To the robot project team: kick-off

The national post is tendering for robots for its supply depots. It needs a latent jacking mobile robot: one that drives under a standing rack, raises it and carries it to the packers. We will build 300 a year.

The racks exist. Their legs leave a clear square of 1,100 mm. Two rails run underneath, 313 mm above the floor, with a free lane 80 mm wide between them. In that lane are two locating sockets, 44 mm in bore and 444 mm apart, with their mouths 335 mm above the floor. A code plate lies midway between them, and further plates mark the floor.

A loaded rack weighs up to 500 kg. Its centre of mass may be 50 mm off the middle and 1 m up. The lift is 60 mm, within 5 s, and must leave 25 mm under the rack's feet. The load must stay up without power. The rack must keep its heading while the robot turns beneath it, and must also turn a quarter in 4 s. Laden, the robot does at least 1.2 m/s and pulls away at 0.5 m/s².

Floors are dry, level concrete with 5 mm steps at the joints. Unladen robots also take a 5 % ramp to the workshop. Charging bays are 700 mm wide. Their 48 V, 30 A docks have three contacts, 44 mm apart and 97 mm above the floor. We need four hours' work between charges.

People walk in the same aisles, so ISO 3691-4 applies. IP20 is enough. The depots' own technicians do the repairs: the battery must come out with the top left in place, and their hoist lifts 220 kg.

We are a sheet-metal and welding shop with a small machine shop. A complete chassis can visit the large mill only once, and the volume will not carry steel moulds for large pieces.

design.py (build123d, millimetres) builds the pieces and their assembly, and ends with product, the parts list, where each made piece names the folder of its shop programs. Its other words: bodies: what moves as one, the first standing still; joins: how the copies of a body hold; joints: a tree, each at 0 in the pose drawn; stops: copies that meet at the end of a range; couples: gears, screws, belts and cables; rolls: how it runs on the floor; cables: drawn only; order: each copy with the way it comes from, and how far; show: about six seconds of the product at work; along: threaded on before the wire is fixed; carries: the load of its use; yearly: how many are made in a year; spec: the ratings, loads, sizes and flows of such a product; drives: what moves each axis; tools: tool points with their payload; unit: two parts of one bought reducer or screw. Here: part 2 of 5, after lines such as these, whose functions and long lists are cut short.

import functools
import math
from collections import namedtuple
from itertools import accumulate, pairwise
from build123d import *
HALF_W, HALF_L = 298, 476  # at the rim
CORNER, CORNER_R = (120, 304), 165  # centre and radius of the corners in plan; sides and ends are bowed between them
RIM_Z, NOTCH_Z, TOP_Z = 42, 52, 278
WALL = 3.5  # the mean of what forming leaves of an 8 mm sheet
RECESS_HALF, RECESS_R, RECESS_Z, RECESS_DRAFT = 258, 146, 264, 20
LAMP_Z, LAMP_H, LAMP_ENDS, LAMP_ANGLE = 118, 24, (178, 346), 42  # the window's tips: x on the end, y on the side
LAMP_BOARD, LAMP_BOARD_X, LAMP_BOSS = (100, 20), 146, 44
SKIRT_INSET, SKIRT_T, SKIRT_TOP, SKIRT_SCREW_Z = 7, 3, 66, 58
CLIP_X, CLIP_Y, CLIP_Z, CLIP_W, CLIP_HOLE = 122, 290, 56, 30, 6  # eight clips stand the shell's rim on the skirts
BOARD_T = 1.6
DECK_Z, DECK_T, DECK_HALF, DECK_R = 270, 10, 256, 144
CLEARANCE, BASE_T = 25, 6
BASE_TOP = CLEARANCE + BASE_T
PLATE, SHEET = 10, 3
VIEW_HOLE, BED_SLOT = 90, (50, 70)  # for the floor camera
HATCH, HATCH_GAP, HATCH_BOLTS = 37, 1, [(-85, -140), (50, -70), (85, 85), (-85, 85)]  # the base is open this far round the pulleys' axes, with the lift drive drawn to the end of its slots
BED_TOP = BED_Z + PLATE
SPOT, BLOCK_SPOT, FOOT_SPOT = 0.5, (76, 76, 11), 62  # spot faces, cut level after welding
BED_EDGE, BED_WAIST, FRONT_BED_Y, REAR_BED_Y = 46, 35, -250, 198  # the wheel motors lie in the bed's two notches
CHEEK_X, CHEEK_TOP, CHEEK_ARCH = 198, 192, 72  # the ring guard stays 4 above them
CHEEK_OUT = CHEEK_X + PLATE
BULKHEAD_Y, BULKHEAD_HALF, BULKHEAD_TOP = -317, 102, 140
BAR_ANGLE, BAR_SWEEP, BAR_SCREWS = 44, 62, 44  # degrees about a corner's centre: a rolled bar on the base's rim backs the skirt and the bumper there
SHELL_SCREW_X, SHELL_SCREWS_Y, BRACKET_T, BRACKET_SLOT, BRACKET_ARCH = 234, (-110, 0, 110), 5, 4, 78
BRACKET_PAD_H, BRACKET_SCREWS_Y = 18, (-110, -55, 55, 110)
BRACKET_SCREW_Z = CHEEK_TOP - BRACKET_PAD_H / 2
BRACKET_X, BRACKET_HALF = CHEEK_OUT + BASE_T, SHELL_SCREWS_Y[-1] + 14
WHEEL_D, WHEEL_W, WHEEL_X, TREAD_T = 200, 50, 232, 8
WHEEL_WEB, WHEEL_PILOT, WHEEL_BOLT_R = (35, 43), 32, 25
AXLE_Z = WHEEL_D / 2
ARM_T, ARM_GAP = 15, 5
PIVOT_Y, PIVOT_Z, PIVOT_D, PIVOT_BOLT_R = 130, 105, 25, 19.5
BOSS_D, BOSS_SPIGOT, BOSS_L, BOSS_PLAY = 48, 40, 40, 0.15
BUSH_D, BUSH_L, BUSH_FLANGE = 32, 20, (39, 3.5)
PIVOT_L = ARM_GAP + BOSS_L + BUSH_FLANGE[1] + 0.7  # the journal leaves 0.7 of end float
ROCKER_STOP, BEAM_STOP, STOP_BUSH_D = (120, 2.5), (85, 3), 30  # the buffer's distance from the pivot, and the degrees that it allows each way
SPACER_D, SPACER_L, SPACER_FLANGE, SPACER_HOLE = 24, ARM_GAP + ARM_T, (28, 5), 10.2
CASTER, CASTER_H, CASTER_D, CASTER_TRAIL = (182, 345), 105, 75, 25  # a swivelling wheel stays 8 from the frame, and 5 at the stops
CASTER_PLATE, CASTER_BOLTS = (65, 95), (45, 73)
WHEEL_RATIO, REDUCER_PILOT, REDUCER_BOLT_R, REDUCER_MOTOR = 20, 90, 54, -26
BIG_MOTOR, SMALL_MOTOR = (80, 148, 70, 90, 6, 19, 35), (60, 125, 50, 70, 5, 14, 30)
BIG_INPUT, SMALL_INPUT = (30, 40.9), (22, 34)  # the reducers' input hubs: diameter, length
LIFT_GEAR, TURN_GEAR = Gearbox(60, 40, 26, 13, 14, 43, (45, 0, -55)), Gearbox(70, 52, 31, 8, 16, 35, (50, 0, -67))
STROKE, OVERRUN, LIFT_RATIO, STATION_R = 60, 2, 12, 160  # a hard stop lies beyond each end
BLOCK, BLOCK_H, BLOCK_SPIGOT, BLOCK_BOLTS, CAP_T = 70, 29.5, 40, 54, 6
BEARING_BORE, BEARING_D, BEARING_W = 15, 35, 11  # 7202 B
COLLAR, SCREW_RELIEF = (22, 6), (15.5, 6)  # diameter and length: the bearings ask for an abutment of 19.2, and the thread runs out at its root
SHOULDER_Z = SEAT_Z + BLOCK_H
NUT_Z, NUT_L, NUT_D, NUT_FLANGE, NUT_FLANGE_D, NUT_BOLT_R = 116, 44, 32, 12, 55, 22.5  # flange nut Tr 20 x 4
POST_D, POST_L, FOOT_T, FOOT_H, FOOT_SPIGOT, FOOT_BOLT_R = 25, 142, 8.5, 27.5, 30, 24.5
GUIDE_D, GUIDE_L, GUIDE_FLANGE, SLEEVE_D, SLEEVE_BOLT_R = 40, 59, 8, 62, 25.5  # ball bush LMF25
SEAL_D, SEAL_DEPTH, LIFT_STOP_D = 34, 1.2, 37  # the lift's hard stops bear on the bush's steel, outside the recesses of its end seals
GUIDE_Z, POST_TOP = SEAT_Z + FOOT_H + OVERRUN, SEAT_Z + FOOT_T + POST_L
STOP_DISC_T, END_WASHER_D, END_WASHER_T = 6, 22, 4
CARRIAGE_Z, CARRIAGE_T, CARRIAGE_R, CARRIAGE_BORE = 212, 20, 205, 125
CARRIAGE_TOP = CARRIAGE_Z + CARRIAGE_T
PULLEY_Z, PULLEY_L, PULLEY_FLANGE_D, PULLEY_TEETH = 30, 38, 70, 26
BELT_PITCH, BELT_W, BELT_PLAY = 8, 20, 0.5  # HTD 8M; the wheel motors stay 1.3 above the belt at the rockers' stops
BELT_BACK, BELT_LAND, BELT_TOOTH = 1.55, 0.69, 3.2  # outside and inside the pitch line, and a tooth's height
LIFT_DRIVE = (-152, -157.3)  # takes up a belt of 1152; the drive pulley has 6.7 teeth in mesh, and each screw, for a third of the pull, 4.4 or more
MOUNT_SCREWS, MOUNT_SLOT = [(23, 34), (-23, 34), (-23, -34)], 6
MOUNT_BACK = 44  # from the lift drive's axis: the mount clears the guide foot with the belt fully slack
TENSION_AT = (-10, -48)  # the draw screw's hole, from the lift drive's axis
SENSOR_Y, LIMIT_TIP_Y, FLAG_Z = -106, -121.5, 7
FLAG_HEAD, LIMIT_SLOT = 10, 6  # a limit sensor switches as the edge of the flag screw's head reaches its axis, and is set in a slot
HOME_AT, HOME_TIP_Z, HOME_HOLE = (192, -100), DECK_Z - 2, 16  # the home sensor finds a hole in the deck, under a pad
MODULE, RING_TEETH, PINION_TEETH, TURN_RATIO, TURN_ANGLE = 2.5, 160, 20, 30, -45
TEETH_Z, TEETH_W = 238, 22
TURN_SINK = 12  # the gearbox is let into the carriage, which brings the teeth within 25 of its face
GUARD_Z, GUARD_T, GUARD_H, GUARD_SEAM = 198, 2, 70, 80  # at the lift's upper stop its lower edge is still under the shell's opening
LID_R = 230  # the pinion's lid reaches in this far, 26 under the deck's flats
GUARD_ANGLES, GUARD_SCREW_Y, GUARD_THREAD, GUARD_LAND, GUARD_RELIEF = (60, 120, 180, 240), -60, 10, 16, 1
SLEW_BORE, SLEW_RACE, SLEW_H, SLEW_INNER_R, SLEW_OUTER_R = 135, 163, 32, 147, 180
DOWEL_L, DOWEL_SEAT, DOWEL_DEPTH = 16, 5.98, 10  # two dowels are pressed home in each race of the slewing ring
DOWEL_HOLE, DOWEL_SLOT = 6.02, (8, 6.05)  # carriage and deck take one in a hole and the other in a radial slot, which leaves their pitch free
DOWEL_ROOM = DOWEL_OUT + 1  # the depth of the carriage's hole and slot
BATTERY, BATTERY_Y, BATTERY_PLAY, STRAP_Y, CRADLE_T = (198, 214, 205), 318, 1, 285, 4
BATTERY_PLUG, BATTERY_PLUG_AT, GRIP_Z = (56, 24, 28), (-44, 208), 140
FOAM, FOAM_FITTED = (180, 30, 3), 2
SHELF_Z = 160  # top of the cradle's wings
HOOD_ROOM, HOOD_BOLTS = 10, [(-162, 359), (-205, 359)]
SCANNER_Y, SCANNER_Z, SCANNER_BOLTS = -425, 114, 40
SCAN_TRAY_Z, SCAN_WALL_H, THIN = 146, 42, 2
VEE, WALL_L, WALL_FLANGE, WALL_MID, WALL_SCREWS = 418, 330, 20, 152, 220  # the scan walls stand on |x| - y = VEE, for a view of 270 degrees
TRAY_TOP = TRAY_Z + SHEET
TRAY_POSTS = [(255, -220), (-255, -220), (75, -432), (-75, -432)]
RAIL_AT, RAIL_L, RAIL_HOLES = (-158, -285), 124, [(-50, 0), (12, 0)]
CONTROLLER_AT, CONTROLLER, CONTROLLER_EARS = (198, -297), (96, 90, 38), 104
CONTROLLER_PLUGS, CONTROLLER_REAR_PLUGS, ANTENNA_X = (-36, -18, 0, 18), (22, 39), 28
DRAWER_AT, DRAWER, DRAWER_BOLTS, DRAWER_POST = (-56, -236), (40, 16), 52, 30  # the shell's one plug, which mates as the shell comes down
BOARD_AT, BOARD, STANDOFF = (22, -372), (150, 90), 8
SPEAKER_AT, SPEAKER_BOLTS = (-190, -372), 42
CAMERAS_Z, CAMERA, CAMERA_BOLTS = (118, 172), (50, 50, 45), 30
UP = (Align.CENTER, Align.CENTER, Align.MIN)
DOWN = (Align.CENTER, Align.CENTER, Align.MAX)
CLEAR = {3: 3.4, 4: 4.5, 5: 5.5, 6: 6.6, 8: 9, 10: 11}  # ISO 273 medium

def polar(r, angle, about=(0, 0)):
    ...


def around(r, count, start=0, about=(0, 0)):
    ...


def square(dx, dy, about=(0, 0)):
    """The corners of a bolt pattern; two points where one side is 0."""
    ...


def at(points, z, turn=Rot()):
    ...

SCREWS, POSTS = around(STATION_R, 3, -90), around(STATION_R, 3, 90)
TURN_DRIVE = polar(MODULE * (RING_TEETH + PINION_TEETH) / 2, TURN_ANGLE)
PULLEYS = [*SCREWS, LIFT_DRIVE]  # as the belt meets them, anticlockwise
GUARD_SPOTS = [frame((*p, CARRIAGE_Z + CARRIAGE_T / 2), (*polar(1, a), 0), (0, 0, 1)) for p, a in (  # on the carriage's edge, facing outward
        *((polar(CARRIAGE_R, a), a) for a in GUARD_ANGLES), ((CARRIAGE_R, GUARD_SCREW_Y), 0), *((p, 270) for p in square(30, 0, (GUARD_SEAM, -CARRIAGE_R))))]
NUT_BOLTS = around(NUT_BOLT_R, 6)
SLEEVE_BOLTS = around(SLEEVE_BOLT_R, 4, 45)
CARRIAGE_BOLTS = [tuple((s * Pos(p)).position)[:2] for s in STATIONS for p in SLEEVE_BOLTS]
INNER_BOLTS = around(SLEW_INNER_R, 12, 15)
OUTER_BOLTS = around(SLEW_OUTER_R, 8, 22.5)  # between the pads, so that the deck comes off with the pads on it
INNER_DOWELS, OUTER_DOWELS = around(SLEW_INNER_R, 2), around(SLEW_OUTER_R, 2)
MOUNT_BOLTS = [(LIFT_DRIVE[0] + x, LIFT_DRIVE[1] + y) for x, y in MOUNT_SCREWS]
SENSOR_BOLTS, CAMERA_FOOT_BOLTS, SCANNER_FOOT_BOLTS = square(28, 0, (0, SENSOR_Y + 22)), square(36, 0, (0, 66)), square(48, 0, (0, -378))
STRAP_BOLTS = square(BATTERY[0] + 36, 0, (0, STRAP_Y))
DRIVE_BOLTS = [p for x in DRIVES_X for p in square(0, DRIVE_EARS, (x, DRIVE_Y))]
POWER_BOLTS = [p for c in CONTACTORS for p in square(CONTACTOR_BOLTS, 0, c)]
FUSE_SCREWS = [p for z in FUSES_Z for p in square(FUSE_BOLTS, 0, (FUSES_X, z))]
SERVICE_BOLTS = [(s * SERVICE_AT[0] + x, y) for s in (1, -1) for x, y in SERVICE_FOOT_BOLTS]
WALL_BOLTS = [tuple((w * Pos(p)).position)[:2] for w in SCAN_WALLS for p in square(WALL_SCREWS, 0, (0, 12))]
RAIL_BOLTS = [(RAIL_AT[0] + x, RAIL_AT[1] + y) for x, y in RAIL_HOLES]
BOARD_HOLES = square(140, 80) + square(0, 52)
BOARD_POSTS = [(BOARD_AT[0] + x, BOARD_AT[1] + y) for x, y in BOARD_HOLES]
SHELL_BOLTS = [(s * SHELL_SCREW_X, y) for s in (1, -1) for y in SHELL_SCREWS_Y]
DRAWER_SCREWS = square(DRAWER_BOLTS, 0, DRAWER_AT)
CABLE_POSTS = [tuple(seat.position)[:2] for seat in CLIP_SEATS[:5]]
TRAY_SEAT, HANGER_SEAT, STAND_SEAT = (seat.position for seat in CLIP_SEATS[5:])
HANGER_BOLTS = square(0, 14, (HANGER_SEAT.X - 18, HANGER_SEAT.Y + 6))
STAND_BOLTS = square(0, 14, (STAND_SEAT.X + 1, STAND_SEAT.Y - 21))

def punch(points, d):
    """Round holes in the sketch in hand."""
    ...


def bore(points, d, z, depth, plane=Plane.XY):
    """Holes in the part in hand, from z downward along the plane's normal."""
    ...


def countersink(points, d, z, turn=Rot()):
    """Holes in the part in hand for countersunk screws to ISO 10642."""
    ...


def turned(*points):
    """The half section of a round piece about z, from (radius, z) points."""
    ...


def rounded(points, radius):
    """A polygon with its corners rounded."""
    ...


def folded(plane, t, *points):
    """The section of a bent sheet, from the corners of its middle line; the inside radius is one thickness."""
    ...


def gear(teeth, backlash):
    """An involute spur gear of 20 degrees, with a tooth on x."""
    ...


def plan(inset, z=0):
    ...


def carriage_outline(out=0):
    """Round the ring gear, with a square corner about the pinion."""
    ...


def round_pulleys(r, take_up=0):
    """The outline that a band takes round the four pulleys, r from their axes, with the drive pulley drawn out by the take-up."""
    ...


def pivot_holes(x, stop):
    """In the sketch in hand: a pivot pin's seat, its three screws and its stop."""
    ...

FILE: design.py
def make_bed():
    """One plate bears all six stations of the lift, so that their seats are cut in one set-up."""
    half = [(CHEEK_X, REAR_BED_Y), (CHEEK_X, BED_EDGE), (BED_WAIST, BED_EDGE), (BED_WAIST, -BED_EDGE), (CHEEK_X, -BED_EDGE), (CHEEK_X, FRONT_BED_Y),
            (BULKHEAD_HALF + 25, FRONT_BED_Y), (BULKHEAD_HALF - 10, BULKHEAD_Y + PLATE)]
    with BuildPart() as bed:
        with BuildSketch():
            add(rounded([(-x, y) for x, y in half] + half[::-1], 3))
            RectangleRounded(*BED_SLOT, 15, mode=Mode.SUBTRACT)
            punch(SCREWS, BLOCK_SPIGOT)
            punch([p for s in SCREWS for p in square(BLOCK_BOLTS, BLOCK_BOLTS, s)], 6)
            punch(POSTS, FOOT_SPIGOT)
            punch([p for s in POSTS for p in around(FOOT_BOLT_R, 4, 45, s)], 6)
            with Locations(LIFT_DRIVE):
                SlotCenterToCenter(MOUNT_SLOT, 54, rotation=90, mode=Mode.SUBTRACT)
            punch(MOUNT_BOLTS, 6)
            punch(SENSOR_BOLTS + CAMERA_FOOT_BOLTS + CABLE_POSTS + STAND_BOLTS, 5)
            punch(HATCH_BOLTS, 4)
            punch([(120, -180)], 70)  # lightening
            punch(square(120, 190), 9)  # tooling holes, over the hatch in the base
        extrude(amount=PLATE)
        with BuildSketch(Plane.XY.offset(PLATE)):  # spot faces
            with Locations(*SCREWS):
                RectangleRounded(*BLOCK_SPOT)
            with Locations(*POSTS):
                Circle(FOOT_SPOT / 2)
        extrude(amount=-SPOT, mode=Mode.SUBTRACT)
    return bed.part


def make_bulkhead():
    half = [(BULKHEAD_HALF, BASE_TOP), (BULKHEAD_HALF, BULKHEAD_TOP - 15), (BULKHEAD_HALF - 15, BULKHEAD_TOP)]
    with BuildPart() as bulkhead:
        with BuildSketch():
            add(rounded(half + [(-x, z) for x, z in half[::-1]], 3))
            pivot_holes(0, BEAM_STOP)
            punch([(-65, PIVOT_Z)], 36)  # lightening
        extrude(amount=PLATE)
    return bulkhead.part


def make_skirt_lug():
    with BuildPart() as lug:
        with BuildSketch():
            with Locations((0, (SKIRT_TOP + BASE_TOP) / 2 - SKIRT_SCREW_Z)):
                RectangleRounded(24, SKIRT_TOP - BASE_TOP, 1.5)
            punch([(0, 0)], 4)
        extrude(amount=BASE_T)
    return lug.part


LUG_INSET = SKIRT_INSET + SKIRT_T + 0.04
BAR_R, BAR_H = CORNER_R - LUG_INSET - BASE_T / 2, SKIRT_TOP - BASE_TOP


def make_corner_bar():
    """About the corner's centre. With the base's rim under it, it bears a knock of about 5 kN, twice what the drives can push."""
    with BuildPart() as bar:
        with BuildSketch(Plane.XZ.rotated((0, 0, -BAR_SWEEP / 2))):
            with Locations((BAR_R, BAR_H / 2)):
                Rectangle(BASE_T, BAR_H)
        revolve(axis=Axis.Z, revolution_arc=BAR_SWEEP)
        with Locations(*(Rot(0, 0, s * BAR_SCREWS / 2) * Pos(BAR_R, 0, SKIRT_SCREW_Z - BASE_TOP) * Rot(0, 90, 0) for s in (1, -1))):
            Cylinder(2, 2 * BASE_T, mode=Mode.SUBTRACT)
    return bar.part


def make_tension_lug():
    with BuildPart() as lug:
        with BuildSketch():
            with Locations((0, 3)):
                RectangleRounded(24, 16, 1.5)
            punch([(0, 0)], CLEAR[5])
        extrude(amount=BASE_T)
    return lug.part


def make_battery_cradle():
    """A trough for the battery, with a wing on each side for drives and switchgear, and a tab in front. It is open behind."""
    x, floor, wing, end = BATTERY[0] / 2 + BATTERY_PLAY + CRADLE_T / 2, BASE_TOP + CRADLE_T / 2, SHELF_Z - CRADLE_T / 2, BATTERY[1] / 2
    tab = BATTERY_Y - end - CRADLE_T / 2
    with BuildPart() as cradle:
        extrude(folded(Plane.XZ.offset(-BATTERY_Y), CRADLE_T, (-254, wing), (-x, wing), (-x, floor), (x, floor), (x, wing), (254, wing)), amount=end - 8, both=True)
        extrude(folded(Plane.YZ, CRADLE_T, (tab, floor + 28), (tab, floor), (BATTERY_Y, floor)), amount=50, both=True)
        with BuildSketch():  # the rear lamps pass here as the shell goes on
            for s in (1, -1):
                Polygon(*[(s * 260, 342), (s * 260, 430), (s * 180, 430)][::s], align=None)
        extrude(amount=TOP_Z, mode=Mode.SUBTRACT)
        bore(STRAP_BOLTS + SERVICE_BOLTS + DRIVE_BOLTS + POWER_BOLTS + HOOD_BOLTS, 4, SHELF_Z, CRADLE_T)
    return cradle.part


def make_shell_bracket():
    """Its slots set the shell's height under the deck."""
    x, z = BRACKET_X + BRACKET_T / 2, RECESS_Z - WALL - BRACKET_T / 2
    with BuildPart() as bracket:
        extrude(folded(Plane.XZ, BRACKET_T, (x, BRACKET_SCREW_Z - 13), (x, z), (SHELL_SCREW_X + 14, z)), amount=BRACKET_HALF, both=True)
        with BuildSketch(Plane.YZ.offset(BRACKET_X)):
            with Locations(*((y, BRACKET_SCREW_Z) for y in BRACKET_SCREWS_Y)):
                SlotCenterToCenter(BRACKET_SLOT, CLEAR[6], rotation=90)
            with Locations((0, AXLE_Z)):  # the rocker's nose rises here
                Circle(BRACKET_ARCH)
        extrude(amount=BRACKET_T, mode=Mode.SUBTRACT)
        bore(SHELL_BOLTS[:3], 5, RECESS_Z - WALL, BRACKET_T)
    return bracket.part


def make_cable_duct(w, l, h):
    """Its back is at x = 0, and its lid faces along x."""
    with BuildPart() as duct:
        Box(w, l, h, align=(Align.MIN, Align.CENTER, Align.MIN))
        with Locations((w / 2, 0, h / 2)):
            Box(w - 3, l, h - 3, mode=Mode.SUBTRACT)
            with GridLocations(0, 12.5, 1, 13):
                Box(0.65 * w, 4, h, mode=Mode.SUBTRACT)
    return duct.part


# ---------------------------------------------------------------- suspension and wheels

SHELF_TOP = CASTER_H + PLATE


def stop_hole(x, stop):
    """In the sketch in hand: the hole whose edge meets the buffer at each end of the swing."""
    arm, angle = stop
    punch([(x + arm, PIVOT_Z)], round(STOP_BUSH_D + 2 * arm * math.sin(math.radians(angle)), 1))


def make_rocker():
    tail, step, nose = CASTER[1] + 17, CASTER[1] - 52, REDUCER_BOLT_R + 12
    with BuildPart() as rocker:
        with BuildSketch():
            with BuildLine():
                front = CenterArc((0, AXLE_Z), nose, 80, 208)
                FilletPolyline(front @ 1, (105, 72), (step - 15, 72), (step, SHELF_TOP), (tail, SHELF_TOP), (tail, 130), (tail - 17, 140),
                        (PIVOT_Y, 140), front @ 0, radius=4)
            make_face()
            punch([(0, AXLE_Z)], REDUCER_PILOT)
            punch(around(REDUCER_BOLT_R, 6, 0, (0, AXLE_Z)), CLEAR[8])
            punch([(PIVOT_Y, PIVOT_Z)], BOSS_SPIGOT)
            stop_hole(PIVOT_Y, ROCKER_STOP)
            punch([(85, 105), (325, 128)], 11)  # tooling holes
        extrude(amount=ARM_T)
    return rocker.part


def make_end_beam():
    half = [(110, 72), (128, SHELF_TOP), (CASTER[0] + 44, SHELF_TOP), (CASTER[0] + 44, 127), (120, 136)]
    with BuildPart() as beam:
        with BuildSketch():
            add(rounded(half + [(-x, z) for x, z in half[::-1]], 4))
            punch([(0, PIVOT_Z)], BOSS_SPIGOT)
            stop_hole(0, BEAM_STOP)
            punch([(50, PIVOT_Z), (-BEAM_STOP[0], PIVOT_Z)], 11)  # tooling holes
        extrude(amount=ARM_T)
    return beam.part


def make_caster_shelf():
    with BuildPart() as shelf:
        with BuildSketch():
            add(rounded([(-35, -48), (53, -48), (53, 14), (32, 48), (-35, 48)], 5))
            punch(square(*CASTER_BOLTS), 8)
        extrude(amount=PLATE / 2, both=True)
    return shelf.part


def make_pivot_boss():
    r, spigot, seat = BOSS_D / 2, BOSS_SPIGOT / 2 - BOSS_PLAY, BUSH_D / 2
    with BuildPart() as boss:
        revolve(turned((seat + 0.5, 0), (spigot - 0.5, 0), (spigot, 0.5), (spigot, ARM_T), (r, ARM_T), (r, BOSS_L - 1), (r - 1, BOSS_L), (seat + 0.5, BOSS_L),
                (seat, BOSS_L - 0.5), (seat, 0.5)), Axis.Z)
    return boss.part


PIVOT_FLANGE, PIVOT_TIP = (54, 8), 74
PIVOT_PROFILE = [(PIVOT_FLANGE[0] / 2, -PLATE), (PIVOT_D / 2 - 0.02, -PLATE), (PIVOT_D / 2 - 0.02, PIVOT_L - 0.8), (PIVOT_D / 2 - 0.8, PIVOT_L), (6.5, PIVOT_L),
        (6.5, PIVOT_L + 3), (8, PIVOT_L + 3), (8, PIVOT_TIP - 1.5), (6.5, PIVOT_TIP)]


def make_pivot_pin():
    """z = 0 is the outer face of the plate that carries it. The end is threaded M16."""
    back = -PLATE - PIVOT_FLANGE[1]
    with BuildPart() as pin:
        revolve(turned((0, back), (PIVOT_FLANGE[0] / 2, back), *PIVOT_PROFILE, (0, PIVOT_TIP)), Axis.Z)
        bore(around(PIVOT_BOLT_R, 3), CLEAR[6], -PLATE, PIVOT_FLANGE[1])
    return pin.part


def make_pivot_bush():
    r, (flange, t) = PIVOT_D / 2, BUSH_FLANGE
    with BuildPart() as bush:
        revolve(turned((r, t - BUSH_L), (BUSH_D / 2 - 0.5, t - BUSH_L), (BUSH_D / 2 + 0.03, t - BUSH_L + 1), (BUSH_D / 2 + 0.03, 0), (flange / 2, 0), (flange / 2, t), (r, t)), Axis.Z)
    return bush.part


def make_stop_spacer():
    """Its screw clamps it to the frame, and its flange keeps the buffer on."""
    r, flange, top = SPACER_D / 2, SPACER_FLANGE[0] / 2, SPACER_L + SPACER_FLANGE[1]
    with BuildPart() as spacer:
        revolve(turned((0, 0), (r - 0.5, 0), (r, 0.5), (r, SPACER_L), (flange, SPACER_L), (flange, top), (0, top)), Axis.Z)
        Hole(SPACER_HOLE / 2)
    return spacer.part


def make_ring(bore_d, d, t):
    """A bought washer, spacer or plain bush."""
    with BuildPart() as ring:
        Cylinder(d / 2, t, align=UP)
        Hole(bore_d / 2)
    return ring.part


HUB_R, HUB_RIM, HUB_DRAFT, HUB_SEAT = WHEEL_D / 2 - TREAD_T, 84, 2, 36


def make_wheel_hub():
    """Both hollows stay as cast, but for the seats on the web."""
    (inner, outer), pilot, slope = WHEEL_WEB, WHEEL_PILOT / 2, math.tan(math.radians(HUB_DRAFT))
    with BuildPart() as hub:
        revolve(turned((HUB_RIM, 0), (HUB_R, 0), (HUB_R, WHEEL_W), (HUB_RIM - 1, WHEEL_W), (HUB_RIM - 1 - (WHEEL_W - outer) * slope, outer), (pilot, outer),
                (pilot, inner + 0.5), (pilot + 0.5, inner), (HUB_RIM - inner * slope, inner)), Axis.Z)
        fillet([e for e in hub.edges().filter_by(GeomType.CIRCLE) if e.radius > 2 * HUB_SEAT and 1 < e.center().Z < WHEEL_W - 1], 4)
        bore(around(WHEEL_BOLT_R, 8), CLEAR[6], outer, outer - inner)
    return hub.part


def make_tread():
    with BuildPart() as tread:
        edge = WHEEL_D / 2 - WHEEL_W / 2 * math.tan(math.radians(1))  # crowned, which is also its draft
        revolve(turned((HUB_R, 0), (edge, 0), (WHEEL_D / 2, WHEEL_W / 2), (edge, WHEEL_W), (HUB_R, WHEEL_W)), Axis.Z)
        fillet([e for e in tread.edges().filter_by(GeomType.CIRCLE) if abs(e.radius - edge) < 0.01], 3)
    return tread.part


def make_caster_plate():
    with BuildPart() as plate:
        with BuildSketch():
            RectangleRounded(*CASTER_PLATE, 10)
            punch(square(*CASTER_BOLTS), CLEAR[8])
        extrude(amount=-6)
        revolve(turned((0, -6), (20, -6), (20, -11), (24, -11), (24, -14), (0, -14)), Axis.Z)
    return plate.part


def make_caster_fork():
    """z = 0 is the caster's top face; one leg stands between the twin wheels."""
    axle = CASTER_D / 2 - CASTER_H
    with BuildPart() as fork:
        revolve(turned((0, -14.1), (24.1, -14.1), (24.1, -10.9), (20.1, -10.9), (20.1, -6.1), (31, -6.1), (31, -22), (0, -22)), Axis.Z)
        with BuildSketch(Plane.YZ):
            Polygon((-24, -22), (CASTER_TRAIL - 12, axle - 4), (CASTER_TRAIL + 13, axle), (30, -22), align=None)
            with Locations((CASTER_TRAIL, axle)):
                Circle(15)
            punch([(CASTER_TRAIL, axle)], 12.1)
        extrude(amount=4.5, both=True)
    return fork.part


def make_caster_wheels():
    r = CASTER_D / 2
    half = [(6, 4.6), (r - 3, 4.6), (r, 7.6), (r, 20.5), (r - 3, 23.5), (24, 23.5), (22, 19), (9, 19), (9, 23), (0, 23)]
    with BuildPart() as wheels:
        revolve(turned(*[(x, -z) for x, z in half[::-1]], *half), Axis.Z)
    return wheels.part


def motor_case(size, length, pilot, circle, screw, shaft, _):
    """A servo motor with brake and encoder, from its flange backward; two keyed plugs lie on its +y side."""
    bolts = around(circle / 2, 4, 45)
    with BuildPart() as case:
        with BuildSketch() as flange:
            Rectangle(size, size)
            chamfer(flange.vertices(), 3)
            punch(bolts, CLEAR[screw])
        extrude(amount=-8)
        for top, bottom, side in ((8, length - 56, size), (length - 56, length - 22, size - 2), (length - 22, length, size - 10)):  # stator, brake, encoder
            with BuildSketch(Plane.XY.offset(-top)):
                Rectangle(side, side)
                with GridLocations(size, size, 2, 2):
                    RectangleRounded(2 * (size / 2 - bolts[0][0]) + 2.2 * screw, 2 * (size / 2 - bolts[0][0]) + 2.2 * screw, screw, mode=Mode.SUBTRACT)
            extrude(amount=top - bottom)
        Cylinder(pilot / 2 - 0.02, 3, align=UP)
        with Locations(*((x, size / 2 + 5, 40 - length) for x in (-10, 10))):
            Box(15, 16, 26)
        revolve(turned((0, 14 - length), (shaft / 2 + 0.05, 14 - length), (shaft / 2 + 0.05, 59.9 - length), (size / 4 + 0.5, 59.9 - length),
                (size / 4 + 0.5, -15.9), (shaft / 2 + 0.05, -15.9), (shaft / 2 + 0.05, 3), (0, 3)), Axis.Z, mode=Mode.SUBTRACT)
    return case.part


def motor_rotor(size, length, _pilot, _circle, _screw, shaft, out):
    with BuildPart() as rotor:
        revolve(turned((0, 15 - length), (shaft / 2, 15 - length), (shaft / 2, 60 - length), (size / 4, 60 - length), (size / 4, -16), (shaft / 2, -16),
                (shaft / 2, out - 0.5), (shaft / 2 - 0.5, out), (0, out)), Axis.Z)
        with Locations((shaft / 2, 0, 8)):  # its key
            Box(4, 5, out - 10, align=UP)
    return rotor.part


def reducer_input(motor, d, length):
    """The keyed hub and sun gear, about the motor's flange."""
    shaft, out = motor[-2:]
    with BuildPart() as hub:
        revolve(turned((shaft / 2, 4), (d / 2, 4), (d / 2, length), (0, length), (0, out + 0.5), (shaft / 2, out + 0.5)), Axis.Z)
        with Locations((shaft / 2, 0, 4)):
            Box(4.4, 5, out - 4, align=UP, mode=Mode.SUBTRACT)
    return hub.part


WHEEL_FACE = WHEEL_X - CHEEK_OUT - ARM_GAP + WHEEL_WEB[0]  # the reducer's output flange, from the rocker's inner face


def make_wheel_reducer_case():
    with BuildPart() as case:
        with BuildSketch(Plane.XY.offset(REDUCER_MOTOR)) as adapter:
            Rectangle(BIG_MOTOR[0], BIG_MOTOR[0])
            chamfer(adapter.vertices(), 3)
        extrude(amount=-REDUCER_MOTOR)
        revolve(turned((0, -12), (63, -12), (63, 0), (REDUCER_PILOT / 2 - 0.02, 0), (REDUCER_PILOT / 2 - 0.02, ARM_T + 2), (44, ARM_T + 3), (44, 48), (42, 50), (0, 50)), Axis.Z)
        bore(around(REDUCER_BOLT_R, 6), 8, 0, 12)
        bore(around(BIG_MOTOR[3] / 2, 4, 45), 6, REDUCER_MOTOR + 15, 15)
        revolve(turned((0, REDUCER_MOTOR), (BIG_MOTOR[2] / 2, REDUCER_MOTOR), (BIG_MOTOR[2] / 2, REDUCER_MOTOR + 3.5), (13, REDUCER_MOTOR + 3.5),
                (13, REDUCER_MOTOR + 3.9), (15.05, REDUCER_MOTOR + 3.9), (15.05, 14.9), (36.05, 14.9), (36.05, 42.1), (32.05, 42.1), (32.05, 50), (0, 50)), Axis.Z, mode=Mode.SUBTRACT)
    return case.part


def make_wheel_reducer_output():
    pilot = WHEEL_PILOT / 2 - 0.02
    with BuildPart() as output:
        revolve(turned((0, 15), (36, 15), (36, 42), (32, 42), (32, WHEEL_FACE), (pilot, WHEEL_FACE), (pilot, WHEEL_FACE + 5.5), (pilot - 0.5, WHEEL_FACE + 6),
                (0, WHEEL_FACE + 6)), Axis.Z)
        bore(around(WHEEL_BOLT_R, 8), 6, WHEEL_FACE, 15)
    return output.part


# ---------------------------------------------------------------- lift and turntable


def gearbox_case(box):
    """z = 0 is the output face; the motor lies along x."""
    size, _, pilot, circle, screw, _, _ = SMALL_MOTOR
    motor_face, bottom = Plane(box.motor, (0, 1, 0), (1, 0, 0)), box.motor[2] + SMALL_INPUT[0] / 2 - 0.1
    with BuildPart() as case:
        Cylinder(box.size / 2, size / 2 - box.motor[2] + 1, align=DOWN)
        Cylinder(box.pilot / 2 - 0.02, 3, align=UP)
        with BuildSketch(motor_face) as adapter:
            Rectangle(size, size)
            chamfer(adapter.vertices(), 3)
        extrude(amount=-16)
        with BuildSketch(motor_face):
            Circle(26)
        extrude(amount=-box.motor[0])
        bore(around(box.bolt_r, 4, 45), 5, 0, 14)
        bore(around(circle / 2, 4, 45), screw, 0, 14, motor_face)
        bore([(0, 0)], pilot, 0, 3.5, motor_face)
        bore([(0, 0)], 20, 0, 4, motor_face)
        bore([(0, 0)], 22.1, -3.9, 30.2, motor_face)
        bore([(0, 0)], 40.1, -3.9, -3.9 - bottom)
        bore([(0, 0)], 20.1, 3, 8)
    return case.part


def gearbox_output(box):
    r, tip, bottom = box.shaft / 2, box.tip, box.motor[2] + SMALL_INPUT[0] / 2 + 0.1
    with BuildPart() as output:
        revolve(turned((0, bottom), (20, bottom), (20, -4), (10, -4), (10, box.collar), (r - 0.01, box.collar), (r - 0.01, tip - 0.5), (r - 0.5, tip),
                (2.5, tip), (2.5, tip - 15), (0, tip - 15)), Axis.Z)
        with BuildSketch(Plane.YZ.offset(r - 3)):  # its key, DIN 6885 A 5 x 5
            with Locations((0, (box.collar + tip) / 2)):
                SlotOverall(tip - box.collar - 5, 5, rotation=90)
        extrude(amount=5)
    return output.part


def make_lift_mount():
    with BuildPart() as mount:
        with BuildSketch():
            with Locations((0, (MOUNT_BACK + TENSION_AT[1]) / 2)):
                RectangleRounded(66, MOUNT_BACK - TENSION_AT[1], 6)
            punch([(0, 0)], LIFT_GEAR.pilot)
            punch(around(LIFT_GEAR.bolt_r, 4), CLEAR[5])
            with Locations(*MOUNT_SCREWS):
                SlotCenterToCenter(MOUNT_SLOT, CLEAR[6], rotation=90, mode=Mode.SUBTRACT)
        extrude(amount=PLATE)
        bore(around(LIFT_GEAR.bolt_r, 4), 9.5, 5.5, 5.5)
        bore([(TENSION_AT[0], PLATE / 2)], 5, -TENSION_AT[1], 14, Plane.XZ)
    return mount.part


def make_bearing_block():
    with BuildPart() as block:
        with BuildSketch():
            RectangleRounded(BLOCK, BLOCK, 6)
            punch(square(BLOCK_BOLTS, BLOCK_BOLTS), CLEAR[6])
        extrude(amount=BLOCK_H)
        Cylinder(BLOCK_SPIGOT / 2 - 0.02, 5, align=DOWN)
        bore([(0, 0)], BEARING_D, BLOCK_H, 2 * BEARING_W)
        Hole(15)
        chamfer([e for e in block.edges().filter_by(GeomType.CIRCLE) if (round(2 * e.radius), round(e.center().Z)) in ((BEARING_D, BLOCK_H), (BLOCK_SPIGOT, -5))], 0.5)
    return block.part


def make_bearing_cap():
    with BuildPart() as cap:
        with BuildSketch():
            RectangleRounded(BLOCK, BLOCK, 6)
            punch(square(BLOCK_BOLTS, BLOCK_BOLTS), CLEAR[6])
            punch([(0, 0)], 29)
        extrude(amount=CAP_T)
    return cap.part


def make_bearing_inner():
    """With its row of balls."""
    with BuildPart() as inner:
        revolve(turned((BEARING_BORE / 2, 0), (10.8, 0), (10.8, 2.5), (14.9, 3.5), (14.9, 7.5), (10.8, 8.5), (10.8, BEARING_W), (BEARING_BORE / 2, BEARING_W)), Axis.Z)
    return inner.part


def make_bearing_outer():
    with BuildPart() as outer:
        revolve(turned((14.2, 0), (BEARING_D / 2, 0), (BEARING_D / 2, BEARING_W), (14.2, BEARING_W), (14.2, 7.8), (14.95, 7.55), (14.95, 3.45), (14.2, 3.2)), Axis.Z)
    return outer.part


SCREW_FOOT, SCREW_STEP, SCREW_TOP = PULLEY_Z + END_WASHER_T + 1, PULLEY_Z + PULLEY_L, CARRIAGE_TOP - OVERRUN - 2
LOCKNUT_Z = SHOULDER_Z - 2 * BEARING_W


def make_lead_screw():
    """Bought with its end machined: a solid collar for the bearings, their journal, M15 x 1 for the locknut, and a keyed seat for the pulley."""
    journal, collar, root = BEARING_BORE / 2, COLLAR[0] / 2, SCREW_RELIEF[0] / 2
    collar_top = SHOULDER_Z + COLLAR[1]
    thread = collar_top + SCREW_RELIEF[1]
    with BuildPart() as screw:
        revolve(turned((2.5, SCREW_FOOT), (5.5, SCREW_FOOT), (5.99, SCREW_FOOT + 0.5), (5.99, SCREW_STEP), (journal, SCREW_STEP), (journal, SHOULDER_Z),
                (collar, SHOULDER_Z), (collar, collar_top), (root + 1, collar_top), (root, collar_top + 1), (root, thread - 1), (10, thread + 1),
                (10, SCREW_TOP - 1), (9, SCREW_TOP), (0, SCREW_TOP), (0, SCREW_FOOT + 15), (2.5, SCREW_FOOT + 15)), Axis.Z)
        with BuildSketch(Plane.YZ.offset(3.5)):  # its key, DIN 6885 A 4 x 4 x 20
            with Locations((0, SCREW_STEP - 13)):
                SlotOverall(20, 4, rotation=90)
        extrude(amount=4)
        with BuildSketch(Plane.XY.offset(SCREW_TOP)):  # a socket to hold it by
            RegularPolygon(4, 6, major_radius=False)
        extrude(amount=-8, mode=Mode.SUBTRACT)
    return screw.part


def make_end_washer():
    with BuildPart() as washer:
        Cylinder(END_WASHER_D / 2, END_WASHER_T, align=UP)
        countersink([(0, 0)], 5, END_WASHER_T)
    return washer.part


def make_lead_nut():
    with BuildPart() as nut:
        with BuildSketch():
            Circle(NUT_FLANGE_D / 2)
            punch(NUT_BOLTS, CLEAR[6])
        extrude(amount=NUT_FLANGE)
        Cylinder(NUT_D / 2 - 0.02, NUT_L, align=UP)
        Hole(10.03)
    return nut.part


def make_locknut():
    with BuildPart() as nut:
        revolve(turned((BEARING_BORE / 2, 0), (10.5, 0), (12.5, -1.5), (12.5, -8), (BEARING_BORE / 2, -8)), Axis.Z)
        with PolarLocations(12.5, 4):
            Box(3.6, 4, 20, mode=Mode.SUBTRACT)
    return nut.part


NUT_SLEEVE_L, GUIDE_SLEEVE_L, THREAD_DEPTH = CARRIAGE_Z - NUT_Z - NUT_FLANGE, CARRIAGE_Z - GUIDE_Z - GUIDE_FLANGE, 18


def sleeve(length, seat, bolts, screw):
    """Carries a nut or a ball bush under the carriage."""
    r, inner = SLEEVE_D / 2, seat / 2
    with BuildPart() as tube:
        revolve(turned((inner + 0.5, 0), (r - 0.5, 0), (r, 0.5), (r, length - 0.5), (r - 0.5, length), (inner + 0.5, length), (inner, length - 0.5), (inner, 0.5)), Axis.Z)
        bore(bolts, screw, THREAD_DEPTH, THREAD_DEPTH)
        bore(SLEEVE_BOLTS, 5, length, THREAD_DEPTH)
    return tube.part


def make_nut_sleeve():
    tube = sleeve(NUT_SLEEVE_L, NUT_D, NUT_BOLTS, 6)
    with BuildPart() as flagged:
        add(tube)
        bore([(0, FLAG_Z)], 6, 0, SLEEVE_D / 2, Plane.XZ)  # for the steel screw that the limit sensors see
    return flagged.part


def make_guide_sleeve():
    return sleeve(GUIDE_SLEEVE_L, GUIDE_D, SLEEVE_BOLTS, 5)


def make_ball_bush():
    with BuildPart() as bush:
        Cylinder(SLEEVE_D / 2, GUIDE_FLANGE, align=UP)
        Cylinder(GUIDE_D / 2 - 0.02, GUIDE_L, align=UP)
        Hole(POST_D / 2 + 0.02)
        for top in (SEAL_DEPTH, GUIDE_L):
            bore([(0, 0)], SEAL_D, top, SEAL_DEPTH)
        bore(SLEEVE_BOLTS, CLEAR[5], GUIDE_FLANGE, GUIDE_FLANGE)
        bore(SLEEVE_BOLTS, 9, 5, 5)
    return bush.part


def make_guide_foot():
    """Its hub is the lift's lower stop."""
    spigot, seat, hub = FOOT_SPIGOT / 2 - 0.02, POST_D / 2, LIFT_STOP_D / 2
    with BuildPart() as foot:
        revolve(turned((4.5, -4), (spigot - 0.5, -4), (spigot, -3.5), (spigot, 0), (30, 0), (30, FOOT_T), (hub, FOOT_T), (hub, FOOT_H), (seat + 0.5, FOOT_H),
                (seat, FOOT_H - 0.5), (seat, FOOT_T), (4.5, FOOT_T)), Axis.Z)
        bore(around(FOOT_BOLT_R, 4, 45), CLEAR[6], FOOT_T, FOOT_T)
    return foot.part


def make_guide_post():
    with BuildPart() as post:
        Cylinder(POST_D / 2, POST_L, align=UP)
        chamfer(post.edges().filter_by(GeomType.CIRCLE), 1)
        bore([(0, 0)], 8, 20, 20)
        bore([(0, 0)], 8, POST_L, 20)
    return post.part


def make_stop_disc():
    """The lift's upper stop."""
    with BuildPart() as disc:
        Cylinder(LIFT_STOP_D / 2, STOP_DISC_T, align=UP)
        countersink([(0, 0)], 8, STOP_DISC_T)
    return disc.part


PITCH_R = PULLEY_TEETH * BELT_PITCH / (2 * math.pi)


def make_pulley(bore_d, key, flanges=2):
    land, width = PITCH_R - BELT_LAND, BELT_W + 2 * BELT_PLAY
    with BuildPart() as pulley:
        with BuildSketch():
            Circle(land)
            with PolarLocations(land, PULLEY_TEETH):
                SlotOverall(2 * BELT_TOOTH + 0.8, 5.4, mode=Mode.SUBTRACT)
        extrude(amount=width + 2)
        with Locations(*((0, 0, k * (width + 1)) for k in range(flanges))):
            Cylinder(PULLEY_FLANGE_D / 2, 1, align=UP)
        Cylinder(14, PULLEY_L, align=UP)
        Hole(bore_d / 2)
        bore([(0, 0)], END_WASHER_D + 2, END_WASHER_T, END_WASHER_T)  # the end washer lies flush
        with Locations((bore_d / 2, 0)):
            Box(key - 0.4, key, PULLEY_L, align=UP, mode=Mode.SUBTRACT)
    return pulley.part


def belt_runs():
    """For each pulley: the length of belt before it, the direction in which the belt lands on it, its wrap, and the run that follows."""
    normals = [math.degrees(math.atan2(b[1] - a[1], b[0] - a[0])) - 90 for a, b in pairwise([PULLEYS[-1], *PULLEYS, PULLEYS[0]])]
    start = 0
    for k, centre in enumerate(PULLEYS):
        wrap, run = math.radians((normals[k + 1] - normals[k]) % 360) * PITCH_R, math.dist(centre, PULLEYS[(k + 1) % 4])
        yield centre, start, normals[k], wrap, run
        start += wrap + run


def belt_point(s, out):
    """The point s along the pitch line and this far outside it."""
    centre, start, angle, wrap, _ = [r for r in belt_runs() if r[1] <= s][-1]
    angle += math.degrees(min(s - start, wrap) / PITCH_R)
    return polar(max(s - start - wrap, 0), angle + 90, polar(PITCH_R + out, angle, centre))


PULLEY_TURNS = [angle + math.degrees((BELT_PITCH / 2 - start) % BELT_PITCH / PITCH_R) for _, start, angle, _, _ in belt_runs()]  # a groove meets a tooth
BELT_TEETH = round(sum(wrap + run for *_, wrap, run in belt_runs()) / BELT_PITCH)

def make_belt():
    back, flank = round_pulleys(PITCH_R + BELT_BACK), [(0.9, -BELT_LAND - BELT_TOOTH), (2.1, -BELT_LAND - 0.6 * BELT_TOOTH), (2.5, 0.1 - BELT_LAND)]
    tooth = [(-s, out) for s, out in flank[::-1]] + flank
    with BuildPart() as belt:
        with BuildSketch():
            add(back)
            Polygon(*(belt_point((k + 0.5) * BELT_PITCH + s, out) for k in range(BELT_TEETH) for s, out in tooth), align=None, mode=Mode.SUBTRACT)
        extrude(amount=BELT_W)
    return belt.part


def make_carriage():
    outline, relieved = carriage_outline(), carriage_outline(-GUARD_RELIEF)
    with BuildPart() as carriage:
        with BuildSketch():
            with Locations(*(Pos(spot.position.X, spot.position.Y) for spot in GUARD_SPOTS)):  # the ring guard lies on these lands
                Circle(GUARD_LAND / 2)
            add(outline, mode=Mode.INTERSECT)
            add(relieved)
            Circle(CARRIAGE_BORE, mode=Mode.SUBTRACT)
            punch(SCREWS, 37)
            punch(POSTS, LIFT_STOP_D + 2)
            punch([TURN_DRIVE], TURN_GEAR.pilot)
            punch(INNER_BOLTS, 8)
            punch([HOME_AT], 12)  # M12 x 1
            punch(HANGER_BOLTS, 5)
            punch(CARRIAGE_BOLTS + around(TURN_GEAR.bolt_r, 4, 0, TURN_DRIVE), CLEAR[5])
            punch(around(175, 2) + around(175, 2, 120), 11)  # tooling holes
        extrude(amount=CARRIAGE_T)
        bore(CARRIAGE_BOLTS, 9.5, CARRIAGE_T, 6)
        bore(INNER_DOWELS[:1], DOWEL_HOLE, CARRIAGE_T, DOWEL_ROOM)  # hole and slot are blind, so that no pin can drop into the lift
        with BuildSketch(Plane.XY.offset(CARRIAGE_T)):
            with Locations(INNER_DOWELS[1]):
                SlotOverall(*DOWEL_SLOT)
        extrude(amount=-DOWEL_ROOM, mode=Mode.SUBTRACT)
        bore([TURN_DRIVE], TURN_GEAR.size + 1, TURN_SINK, TURN_SINK)
        with Locations(*(Pos(0, 0, -CARRIAGE_Z) * spot for spot in GUARD_SPOTS)):
            Cylinder(2, 2 * GUARD_THREAD, mode=Mode.SUBTRACT)
    return carriage.part


def make_ring_guard():
    """Rises with the carriage, and shuts the ring gear, the pinion and the opening in the shell from the deck down."""
    outer, inner = carriage_outline(GUARD_T), carriage_outline()
    with BuildPart() as guard:
        with BuildSketch(Plane.XY.offset(GUARD_Z)):
            add(outer)
            add(inner, mode=Mode.SUBTRACT)
            with Locations((GUARD_SEAM, -CARRIAGE_R)):
                Rectangle(1, 10, mode=Mode.SUBTRACT)
        extrude(amount=GUARD_H)
        with Locations(*GUARD_SPOTS):
            Cylinder(CLEAR[4] / 2, 10, mode=Mode.SUBTRACT)
    return guard.part


def make_pinion_lid():
    """Welded flush into the guard's corner, which the deck uncovers as it turns."""
    outline = carriage_outline()
    with BuildPart() as lid:
        with BuildSketch() as corner:
            add(outline)
            Circle(LID_R, mode=Mode.SUBTRACT)
            fillet(corner.vertices().sort_by_distance((0, 0, 0))[:2], 2)
        extrude(amount=-GUARD_T)
    return lid.part


def make_slewing_inner():
    """With its row of balls."""
    with BuildPart() as inner:
        with BuildSketch():
            Circle(SLEW_RACE - 1)
            Circle(SLEW_BORE, mode=Mode.SUBTRACT)
            punch(INNER_BOLTS, CLEAR[8])
        extrude(amount=SLEW_H)
        with Locations((0, 0, (DECK_Z - CARRIAGE_TOP) / 2)):
            Torus(SLEW_RACE, 6)
        bore(INNER_BOLTS, 14, SLEW_H, 9)
        bore(INNER_DOWELS, DOWEL_SEAT, DOWEL_DEPTH, DOWEL_DEPTH)
    return inner.part


def make_slewing_outer():
    teeth = gear(RING_TEETH, 0.1)
    with BuildPart() as outer:
        extrude(teeth, amount=TEETH_W)
        Cylinder(195, SLEW_H, align=UP)
        Hole(SLEW_RACE + 1)
        with Locations((0, 0, (DECK_Z + CARRIAGE_TOP) / 2 - TEETH_Z)):
            Torus(SLEW_RACE, 6.05, mode=Mode.SUBTRACT)
        bore(OUTER_BOLTS, 6, SLEW_H, 15)
        bore(OUTER_DOWELS, DOWEL_SEAT, SLEW_H, DOWEL_DEPTH)
    return outer.part


PINION_Z = CARRIAGE_Z + TURN_SINK + TURN_GEAR.collar
PINION_HUB, PINION_BACKLASH = (28, TEETH_Z - PINION_Z), 0.1


def make_pinion():
    teeth = Pos(0, 0, PINION_HUB[1]) * gear(PINION_TEETH, PINION_BACKLASH)
    with BuildPart() as pinion:
        Cylinder(PINION_HUB[0] / 2, PINION_HUB[1], align=UP)
        extrude(teeth, amount=TEETH_W)
        Hole(TURN_GEAR.shaft / 2)
        chamfer(pinion.edges().filter_by(GeomType.CIRCLE).group_by(Axis.Z)[0].sort_by(SortBy.RADIUS)[0], 0.5)
        with Locations((TURN_GEAR.shaft / 2, 0)):  # keyway to DIN 6885
            Box(4.6, 5, 100, mode=Mode.SUBTRACT)
    return pinion.part


def make_sensor(thread):
    """M12 x 1; it senses at z = 0."""
    with BuildPart() as sensor:
        Cylinder(6, thread, align=DOWN)
        Cylinder(4.5, thread + 8, align=DOWN)
    return sensor.part


FLAG_LOW = NUT_Z + NUT_FLANGE + FLAG_Z
LIMITS_Z = (FLAG_LOW - FLAG_HEAD / 2, FLAG_LOW + STROKE + FLAG_HEAD / 2)  # the flag screw passes 1.5 from their tips


def make_sensor_bracket():
    y, z = SENSOR_Y + SHEET / 2, BED_TOP + SHEET / 2
    with BuildPart() as bracket:
        extrude(folded(Plane.YZ, SHEET, (y, LIMITS_Z[1] + 15), (y, z), (SENSOR_BOLTS[0][1] + 10, z)), amount=23, both=True)
        bore(SENSOR_BOLTS, CLEAR[5], BED_TOP + SHEET, SHEET)
        with BuildSketch(Plane.XZ.offset(-SENSOR_Y)):
            with Locations(*((0, z) for z in LIMITS_Z)):
                SlotCenterToCenter(LIMIT_SLOT, 12.2, rotation=90)
        extrude(amount=-SHEET, mode=Mode.SUBTRACT)
    return bracket.part


# ---------------------------------------------------------------- electrics


def make_camera_bracket():
    y, z = CAMERA[1] / 2 + SHEET / 2, BED_TOP + SHEET / 2
    with BuildPart() as bracket:
        extrude(folded(Plane.YZ, SHEET, (y, CAMERAS_Z[1] + 15), (y, z), (CAMERA_FOOT_BOLTS[0][1] + 12, z)), amount=28, both=True)
        bore(CAMERA_FOOT_BOLTS, CLEAR[5], BED_TOP + SHEET, SHEET)
        bore([p for z in CAMERAS_Z for p in square(CAMERA_BOLTS, 0, (0, z))], CLEAR[4], -CAMERA[1] / 2, SHEET, Plane.XZ)
    return bracket.part


def make_camera():
    with BuildPart() as camera:
        Box(*CAMERA)
        fillet(camera.edges().filter_by(Axis.Z), 4)
        Cylinder(20, CAMERA[2] / 2 + 4, align=UP)  # ring light
        Cylinder(9, CAMERA[2] / 2 + 9, align=UP)
        with Locations(Plane.XZ):
            Cylinder(7, CAMERA[1] / 2 + 16, align=UP)  # M12 plug
        bore(square(CAMERA_BOLTS, 0), 4, 10 - CAMERA[1] / 2, 10, Plane.XZ)
    return camera.part


def make_scanner_bracket():
    y, foot, top = SCANNER_Y + 27, BASE_TOP + SHEET / 2, SCANNER_Z - SHEET / 2
    with BuildPart() as bracket:
        extrude(folded(Plane.YZ, SHEET, (SCANNER_FOOT_BOLTS[0][1] + 10, foot), (y - SHEET / 2, foot), (y - SHEET / 2, top), (SCANNER_Y - 27, top)), amount=33, both=True)
        bore(SCANNER_FOOT_BOLTS, CLEAR[5], BASE_TOP + SHEET, SHEET)
        bore(square(SCANNER_BOLTS, 24, (0, SCANNER_Y - 8)), CLEAR[3], SCANNER_Z, SHEET)
    return bracket.part


def make_scanner():
    """It scans 47 above its foot."""
    with BuildPart() as scanner:
        Box(50, 50, 34, align=UP)
        fillet(scanner.edges().filter_by(Axis.Z), 3)
        revolve(turned((0, 34), (24, 34), (24, 38), (22.5, 38), (20, 60), (22, 60), (22, 68), (20, 70), (0, 70)), Axis.Z)
        with Locations(*at(square(20, 0), 20, Rot(-90, 0, 0))):
            Cylinder(6, 33, align=UP)  # plugs: supply and zones, Ethernet
        bore(square(SCANNER_BOLTS, 24, (0, -8)), 3, 7, 7)
    return scanner.part


def tray_outline(inset, rear):
    """The front of the plan as far back as these points, with the corners cut off where the lamps pass."""
    outline = plan(inset)
    with BuildSketch() as tray:
        add(outline)
        Polygon((-HALF_W, -HALF_L), (HALF_W, -HALF_L), *rear, align=None, mode=Mode.INTERSECT)
        for s in (1, -1):
            with Locations(polar(LAMP_BOARD_X + 15, 270 + s * (90 - LAMP_ANGLE), (s * CORNER[0], -CORNER[1]))):
                Rectangle(60, 300, rotation=-s * LAMP_ANGLE, mode=Mode.SUBTRACT)
    return tray.sketch


VEE_EDGE = VEE - 28  # the trays end with the scan walls' flanges


def make_scan_tray():
    """The floor of the scanner's slot. Its tongue backs the band under the slot."""
    half, tongue = [(HALF_W, -128), (VEE_EDGE - 128, -128), (VEE_EDGE - 345, -345)], plan(8)
    with BuildPart() as tray:
        with BuildSketch():
            add(tongue)
            with Locations((0, -HALF_L)):
                Rectangle(2 * CLIP_X - CLIP_W - 14, 60, mode=Mode.INTERSECT)
            add(tray_outline(15, half + [(-x, y) for x, y in half[::-1]]))
            with Locations((0, SCANNER_Y + 18)):  # for the scanner and its cable
                RectangleRounded(54, 90, 4, mode=Mode.SUBTRACT)
            punch(TRAY_POSTS, CLEAR[6])
            punch(WALL_BOLTS, CLEAR[3])
        extrude(amount=THIN)
    return tray.part


def make_scan_wall():
    y, low, high = SHEET / 2, SHEET / 2, SCAN_WALL_H - SHEET / 2
    with BuildPart() as wall:
        extrude(folded(Plane.YZ, SHEET, (WALL_FLANGE, low), (y, low), (y, high), (WALL_FLANGE, high)), amount=WALL_L / 2, both=True)
        bore(square(WALL_SCREWS, 0, (0, 12)), 3, SCAN_WALL_H, SCAN_WALL_H)
    return wall.part


def make_electrics_tray():
    """Cut back on the left, where the turn motor rises."""
    rear = [(HALF_W, -150), (VEE_EDGE - 150, -150), (VEE_EDGE - 318, -318), (-20, -318), (-20, -226), (226 - VEE_EDGE, -226), (150 - VEE_EDGE, -150), (-HALF_W, -150)]
    with BuildPart() as tray:
        with BuildSketch():
            add(tray_outline(20, rear))
            punch(WALL_BOLTS, CLEAR[3])
            punch(RAIL_BOLTS + square(0, CONTROLLER_EARS, CONTROLLER_AT), 3)
            punch(BOARD_POSTS + square(SPEAKER_BOLTS, SPEAKER_BOLTS, SPEAKER_AT), 3)
            punch(DRAWER_SCREWS, 4)
            punch([(TRAY_SEAT.X, TRAY_SEAT.Y)], 5)
            punch([SPEAKER_AT], 45)
        extrude(amount=SHEET)
    return tray.part


def make_standoff(d, flats, length, stud):
    with BuildPart() as standoff:
        with BuildSketch():
            RegularPolygon(flats / 2, 6, major_radius=False)
        extrude(amount=length)
        Cylinder(d / 2, stud, align=DOWN)
        bore([(0, 0)], d, length, 2 * d)
    return standoff.part


def make_interface_board():
    with BuildPart() as board:
        with BuildSketch():
            RectangleRounded(*BOARD, 3)
            punch(BOARD_HOLES, 3.2)
        extrude(amount=BOARD_T)
    return board.part


def make_controller():
    with BuildPart() as controller:
        Box(*CONTROLLER, align=UP)
        with Locations((0, 0, CONTROLLER[2])):
            with GridLocations(8, 0, 11, 1):
                Box(4, CONTROLLER[1], 6, align=DOWN, mode=Mode.SUBTRACT)  # cooling fins
        with BuildSketch():
            RectangleRounded(24, CONTROLLER_EARS + 12, 3)
            punch(square(0, CONTROLLER_EARS), CLEAR[3])
        extrude(amount=2)
        with Locations(*((-CONTROLLER[0] / 2, y, 18) for y in CONTROLLER_PLUGS)):
            Box(20, 14, 14)  # plugs
        with Locations(*((x, CONTROLLER[1] / 2, 18) for x in CONTROLLER_REAR_PLUGS)):
            Box(14, 20, 14)  # CAN, service Ethernet
        bore(square(2 * ANTENNA_X, 0, (-12, 20)), 6, CONTROLLER[1] / 2, 6, Plane.XZ)
    return controller.part


DRAWER_Z = TRAY_TOP + DRAWER_POST
DRAWER_FACE = RECESS_Z - WALL - 14  # where the two halves meet


def make_shell_socket():
    """z = 0 is the seat of its ears; its insert floats 2 each way, and the wires leave below."""
    (length, width), face = DRAWER, DRAWER_FACE - DRAWER_Z - 1
    with BuildPart() as socket:
        with BuildSketch():
            RectangleRounded(DRAWER_BOLTS + 10, width, 3)
            punch(square(DRAWER_BOLTS, 0), CLEAR[4])
        extrude(amount=3)
        Box(length, width, face, align=UP)
        with Locations((0, 0, face)):
            Box(length - 4, width - 4, 12, align=DOWN, mode=Mode.SUBTRACT)
    return socket.part


def make_shell_plug():
    """z = 0 lies on the underside of the shell; its tapered nose finds the socket, and the wires leave at the front."""
    (length, width), face = DRAWER, DRAWER_FACE - RECESS_Z + WALL
    with BuildPart() as plug:
        with BuildSketch():
            RectangleRounded(DRAWER_BOLTS + 10, width, 3)
            punch(square(DRAWER_BOLTS, 0), 4)
        extrude(amount=-7)
        Box(length, width, -face, align=DOWN)
        Box(length - 4.2, width - 4.2, 11 - face, align=DOWN)
        chamfer(plug.edges().group_by(Axis.Z)[0], 3)
    return plug.part


def make_antenna():
    with BuildPart() as antenna:
        revolve(turned((0, -5), (3, -5), (3, 0), (5, 0), (5, 12), (3.5, 38), (2, 40), (0, 40)), Axis.Z)
    return antenna.part


def make_speaker():
    with BuildPart() as speaker:
        with BuildSketch():
            RectangleRounded(52, 52, 5)
            punch(square(SPEAKER_BOLTS, SPEAKER_BOLTS), CLEAR[3])
        extrude(amount=2)
        revolve(turned((0, 0), (24, 0), (24, 4), (15, 15), (19, 15), (19, 28), (0, 28)), Axis.Z)
        Cone(22, 7, 11, align=UP, mode=Mode.SUBTRACT)
    return speaker.part


def make_rail():
    """Top-hat rail 35 x 7.5 to IEC 60715."""
    half = [(13.5, 0), (13.5, 6.5), (17.5, 6.5), (17.5, 7.5), (12.5, 7.5), (12.5, 1)]
    with BuildPart() as rail:
        with BuildSketch(Plane.YZ):
            Polygon(*half, *[(-y, z) for y, z in half[::-1]], align=None)
        extrude(amount=RAIL_L / 2, both=True)
        bore(RAIL_HOLES, CLEAR[3], 1, 1)
    return rail.part


def make_rail_module(width):
    """A housing to DIN 43880; its clip hooks under the rail's lips."""
    half = [(17.5, 7.5), (17.5, 6.5), (17, 6.5), (17, 3.5), (45, 3.5), (45, 34), (32, 34), (32, 46), (22.5, 46), (22.5, 56)]
    with BuildPart() as module:
        with BuildSketch(Plane.YZ):
            Polygon(*half, *[(-y, z) for y, z in half[::-1]], align=None)
        extrude(amount=width / 2, both=True)
    return module.part


BATTERY_Z = BASE_TOP + CRADLE_T
BATTERY_INSERTS = [(x, z - BATTERY_Z) for x, z in FUSE_SCREWS]


def make_battery():
    """Its sides are plain, so that it slides out backward."""
    w, l, h = BATTERY
    with BuildPart() as battery:
        Box(w, l, h, align=UP)
        fillet(battery.edges(), 4)
        with Locations((BATTERY_PLUG_AT[0], (l + BATTERY_PLUG[1]) / 2, BATTERY_PLUG_AT[1] - BATTERY_Z)):
            Box(*BATTERY_PLUG)  # one keyed plug for both poles, the charging leads, the pilot and CAN
        with Locations((0, 20, h), Pos(0, l / 2, GRIP_Z - BATTERY_Z) * Rot(90, 0, 0)):
            Box(110, 30, 24, mode=Mode.SUBTRACT)  # grips
        bore(BATTERY_INSERTS, 4, 6 - l / 2, 6, Plane.XZ)
    return battery.part


STRAP_Z = BATTERY_Z + BATTERY[2] + FOAM_FITTED


def make_battery_strap():
    x, foot, top = BATTERY[0] / 2 + 3 + THIN / 2, SHELF_Z + THIN / 2, STRAP_Z + THIN / 2
    end = STRAP_BOLTS[1][0] + 9
    with BuildPart() as strap:
        extrude(folded(Plane.XZ, THIN, (-end, foot), (-x, foot), (-x, top), (x, top), (x, foot), (end, foot)), amount=15, both=True)
        bore([(x, 0) for x, _ in STRAP_BOLTS], CLEAR[4], SHELF_Z + THIN, THIN)
    return strap.part
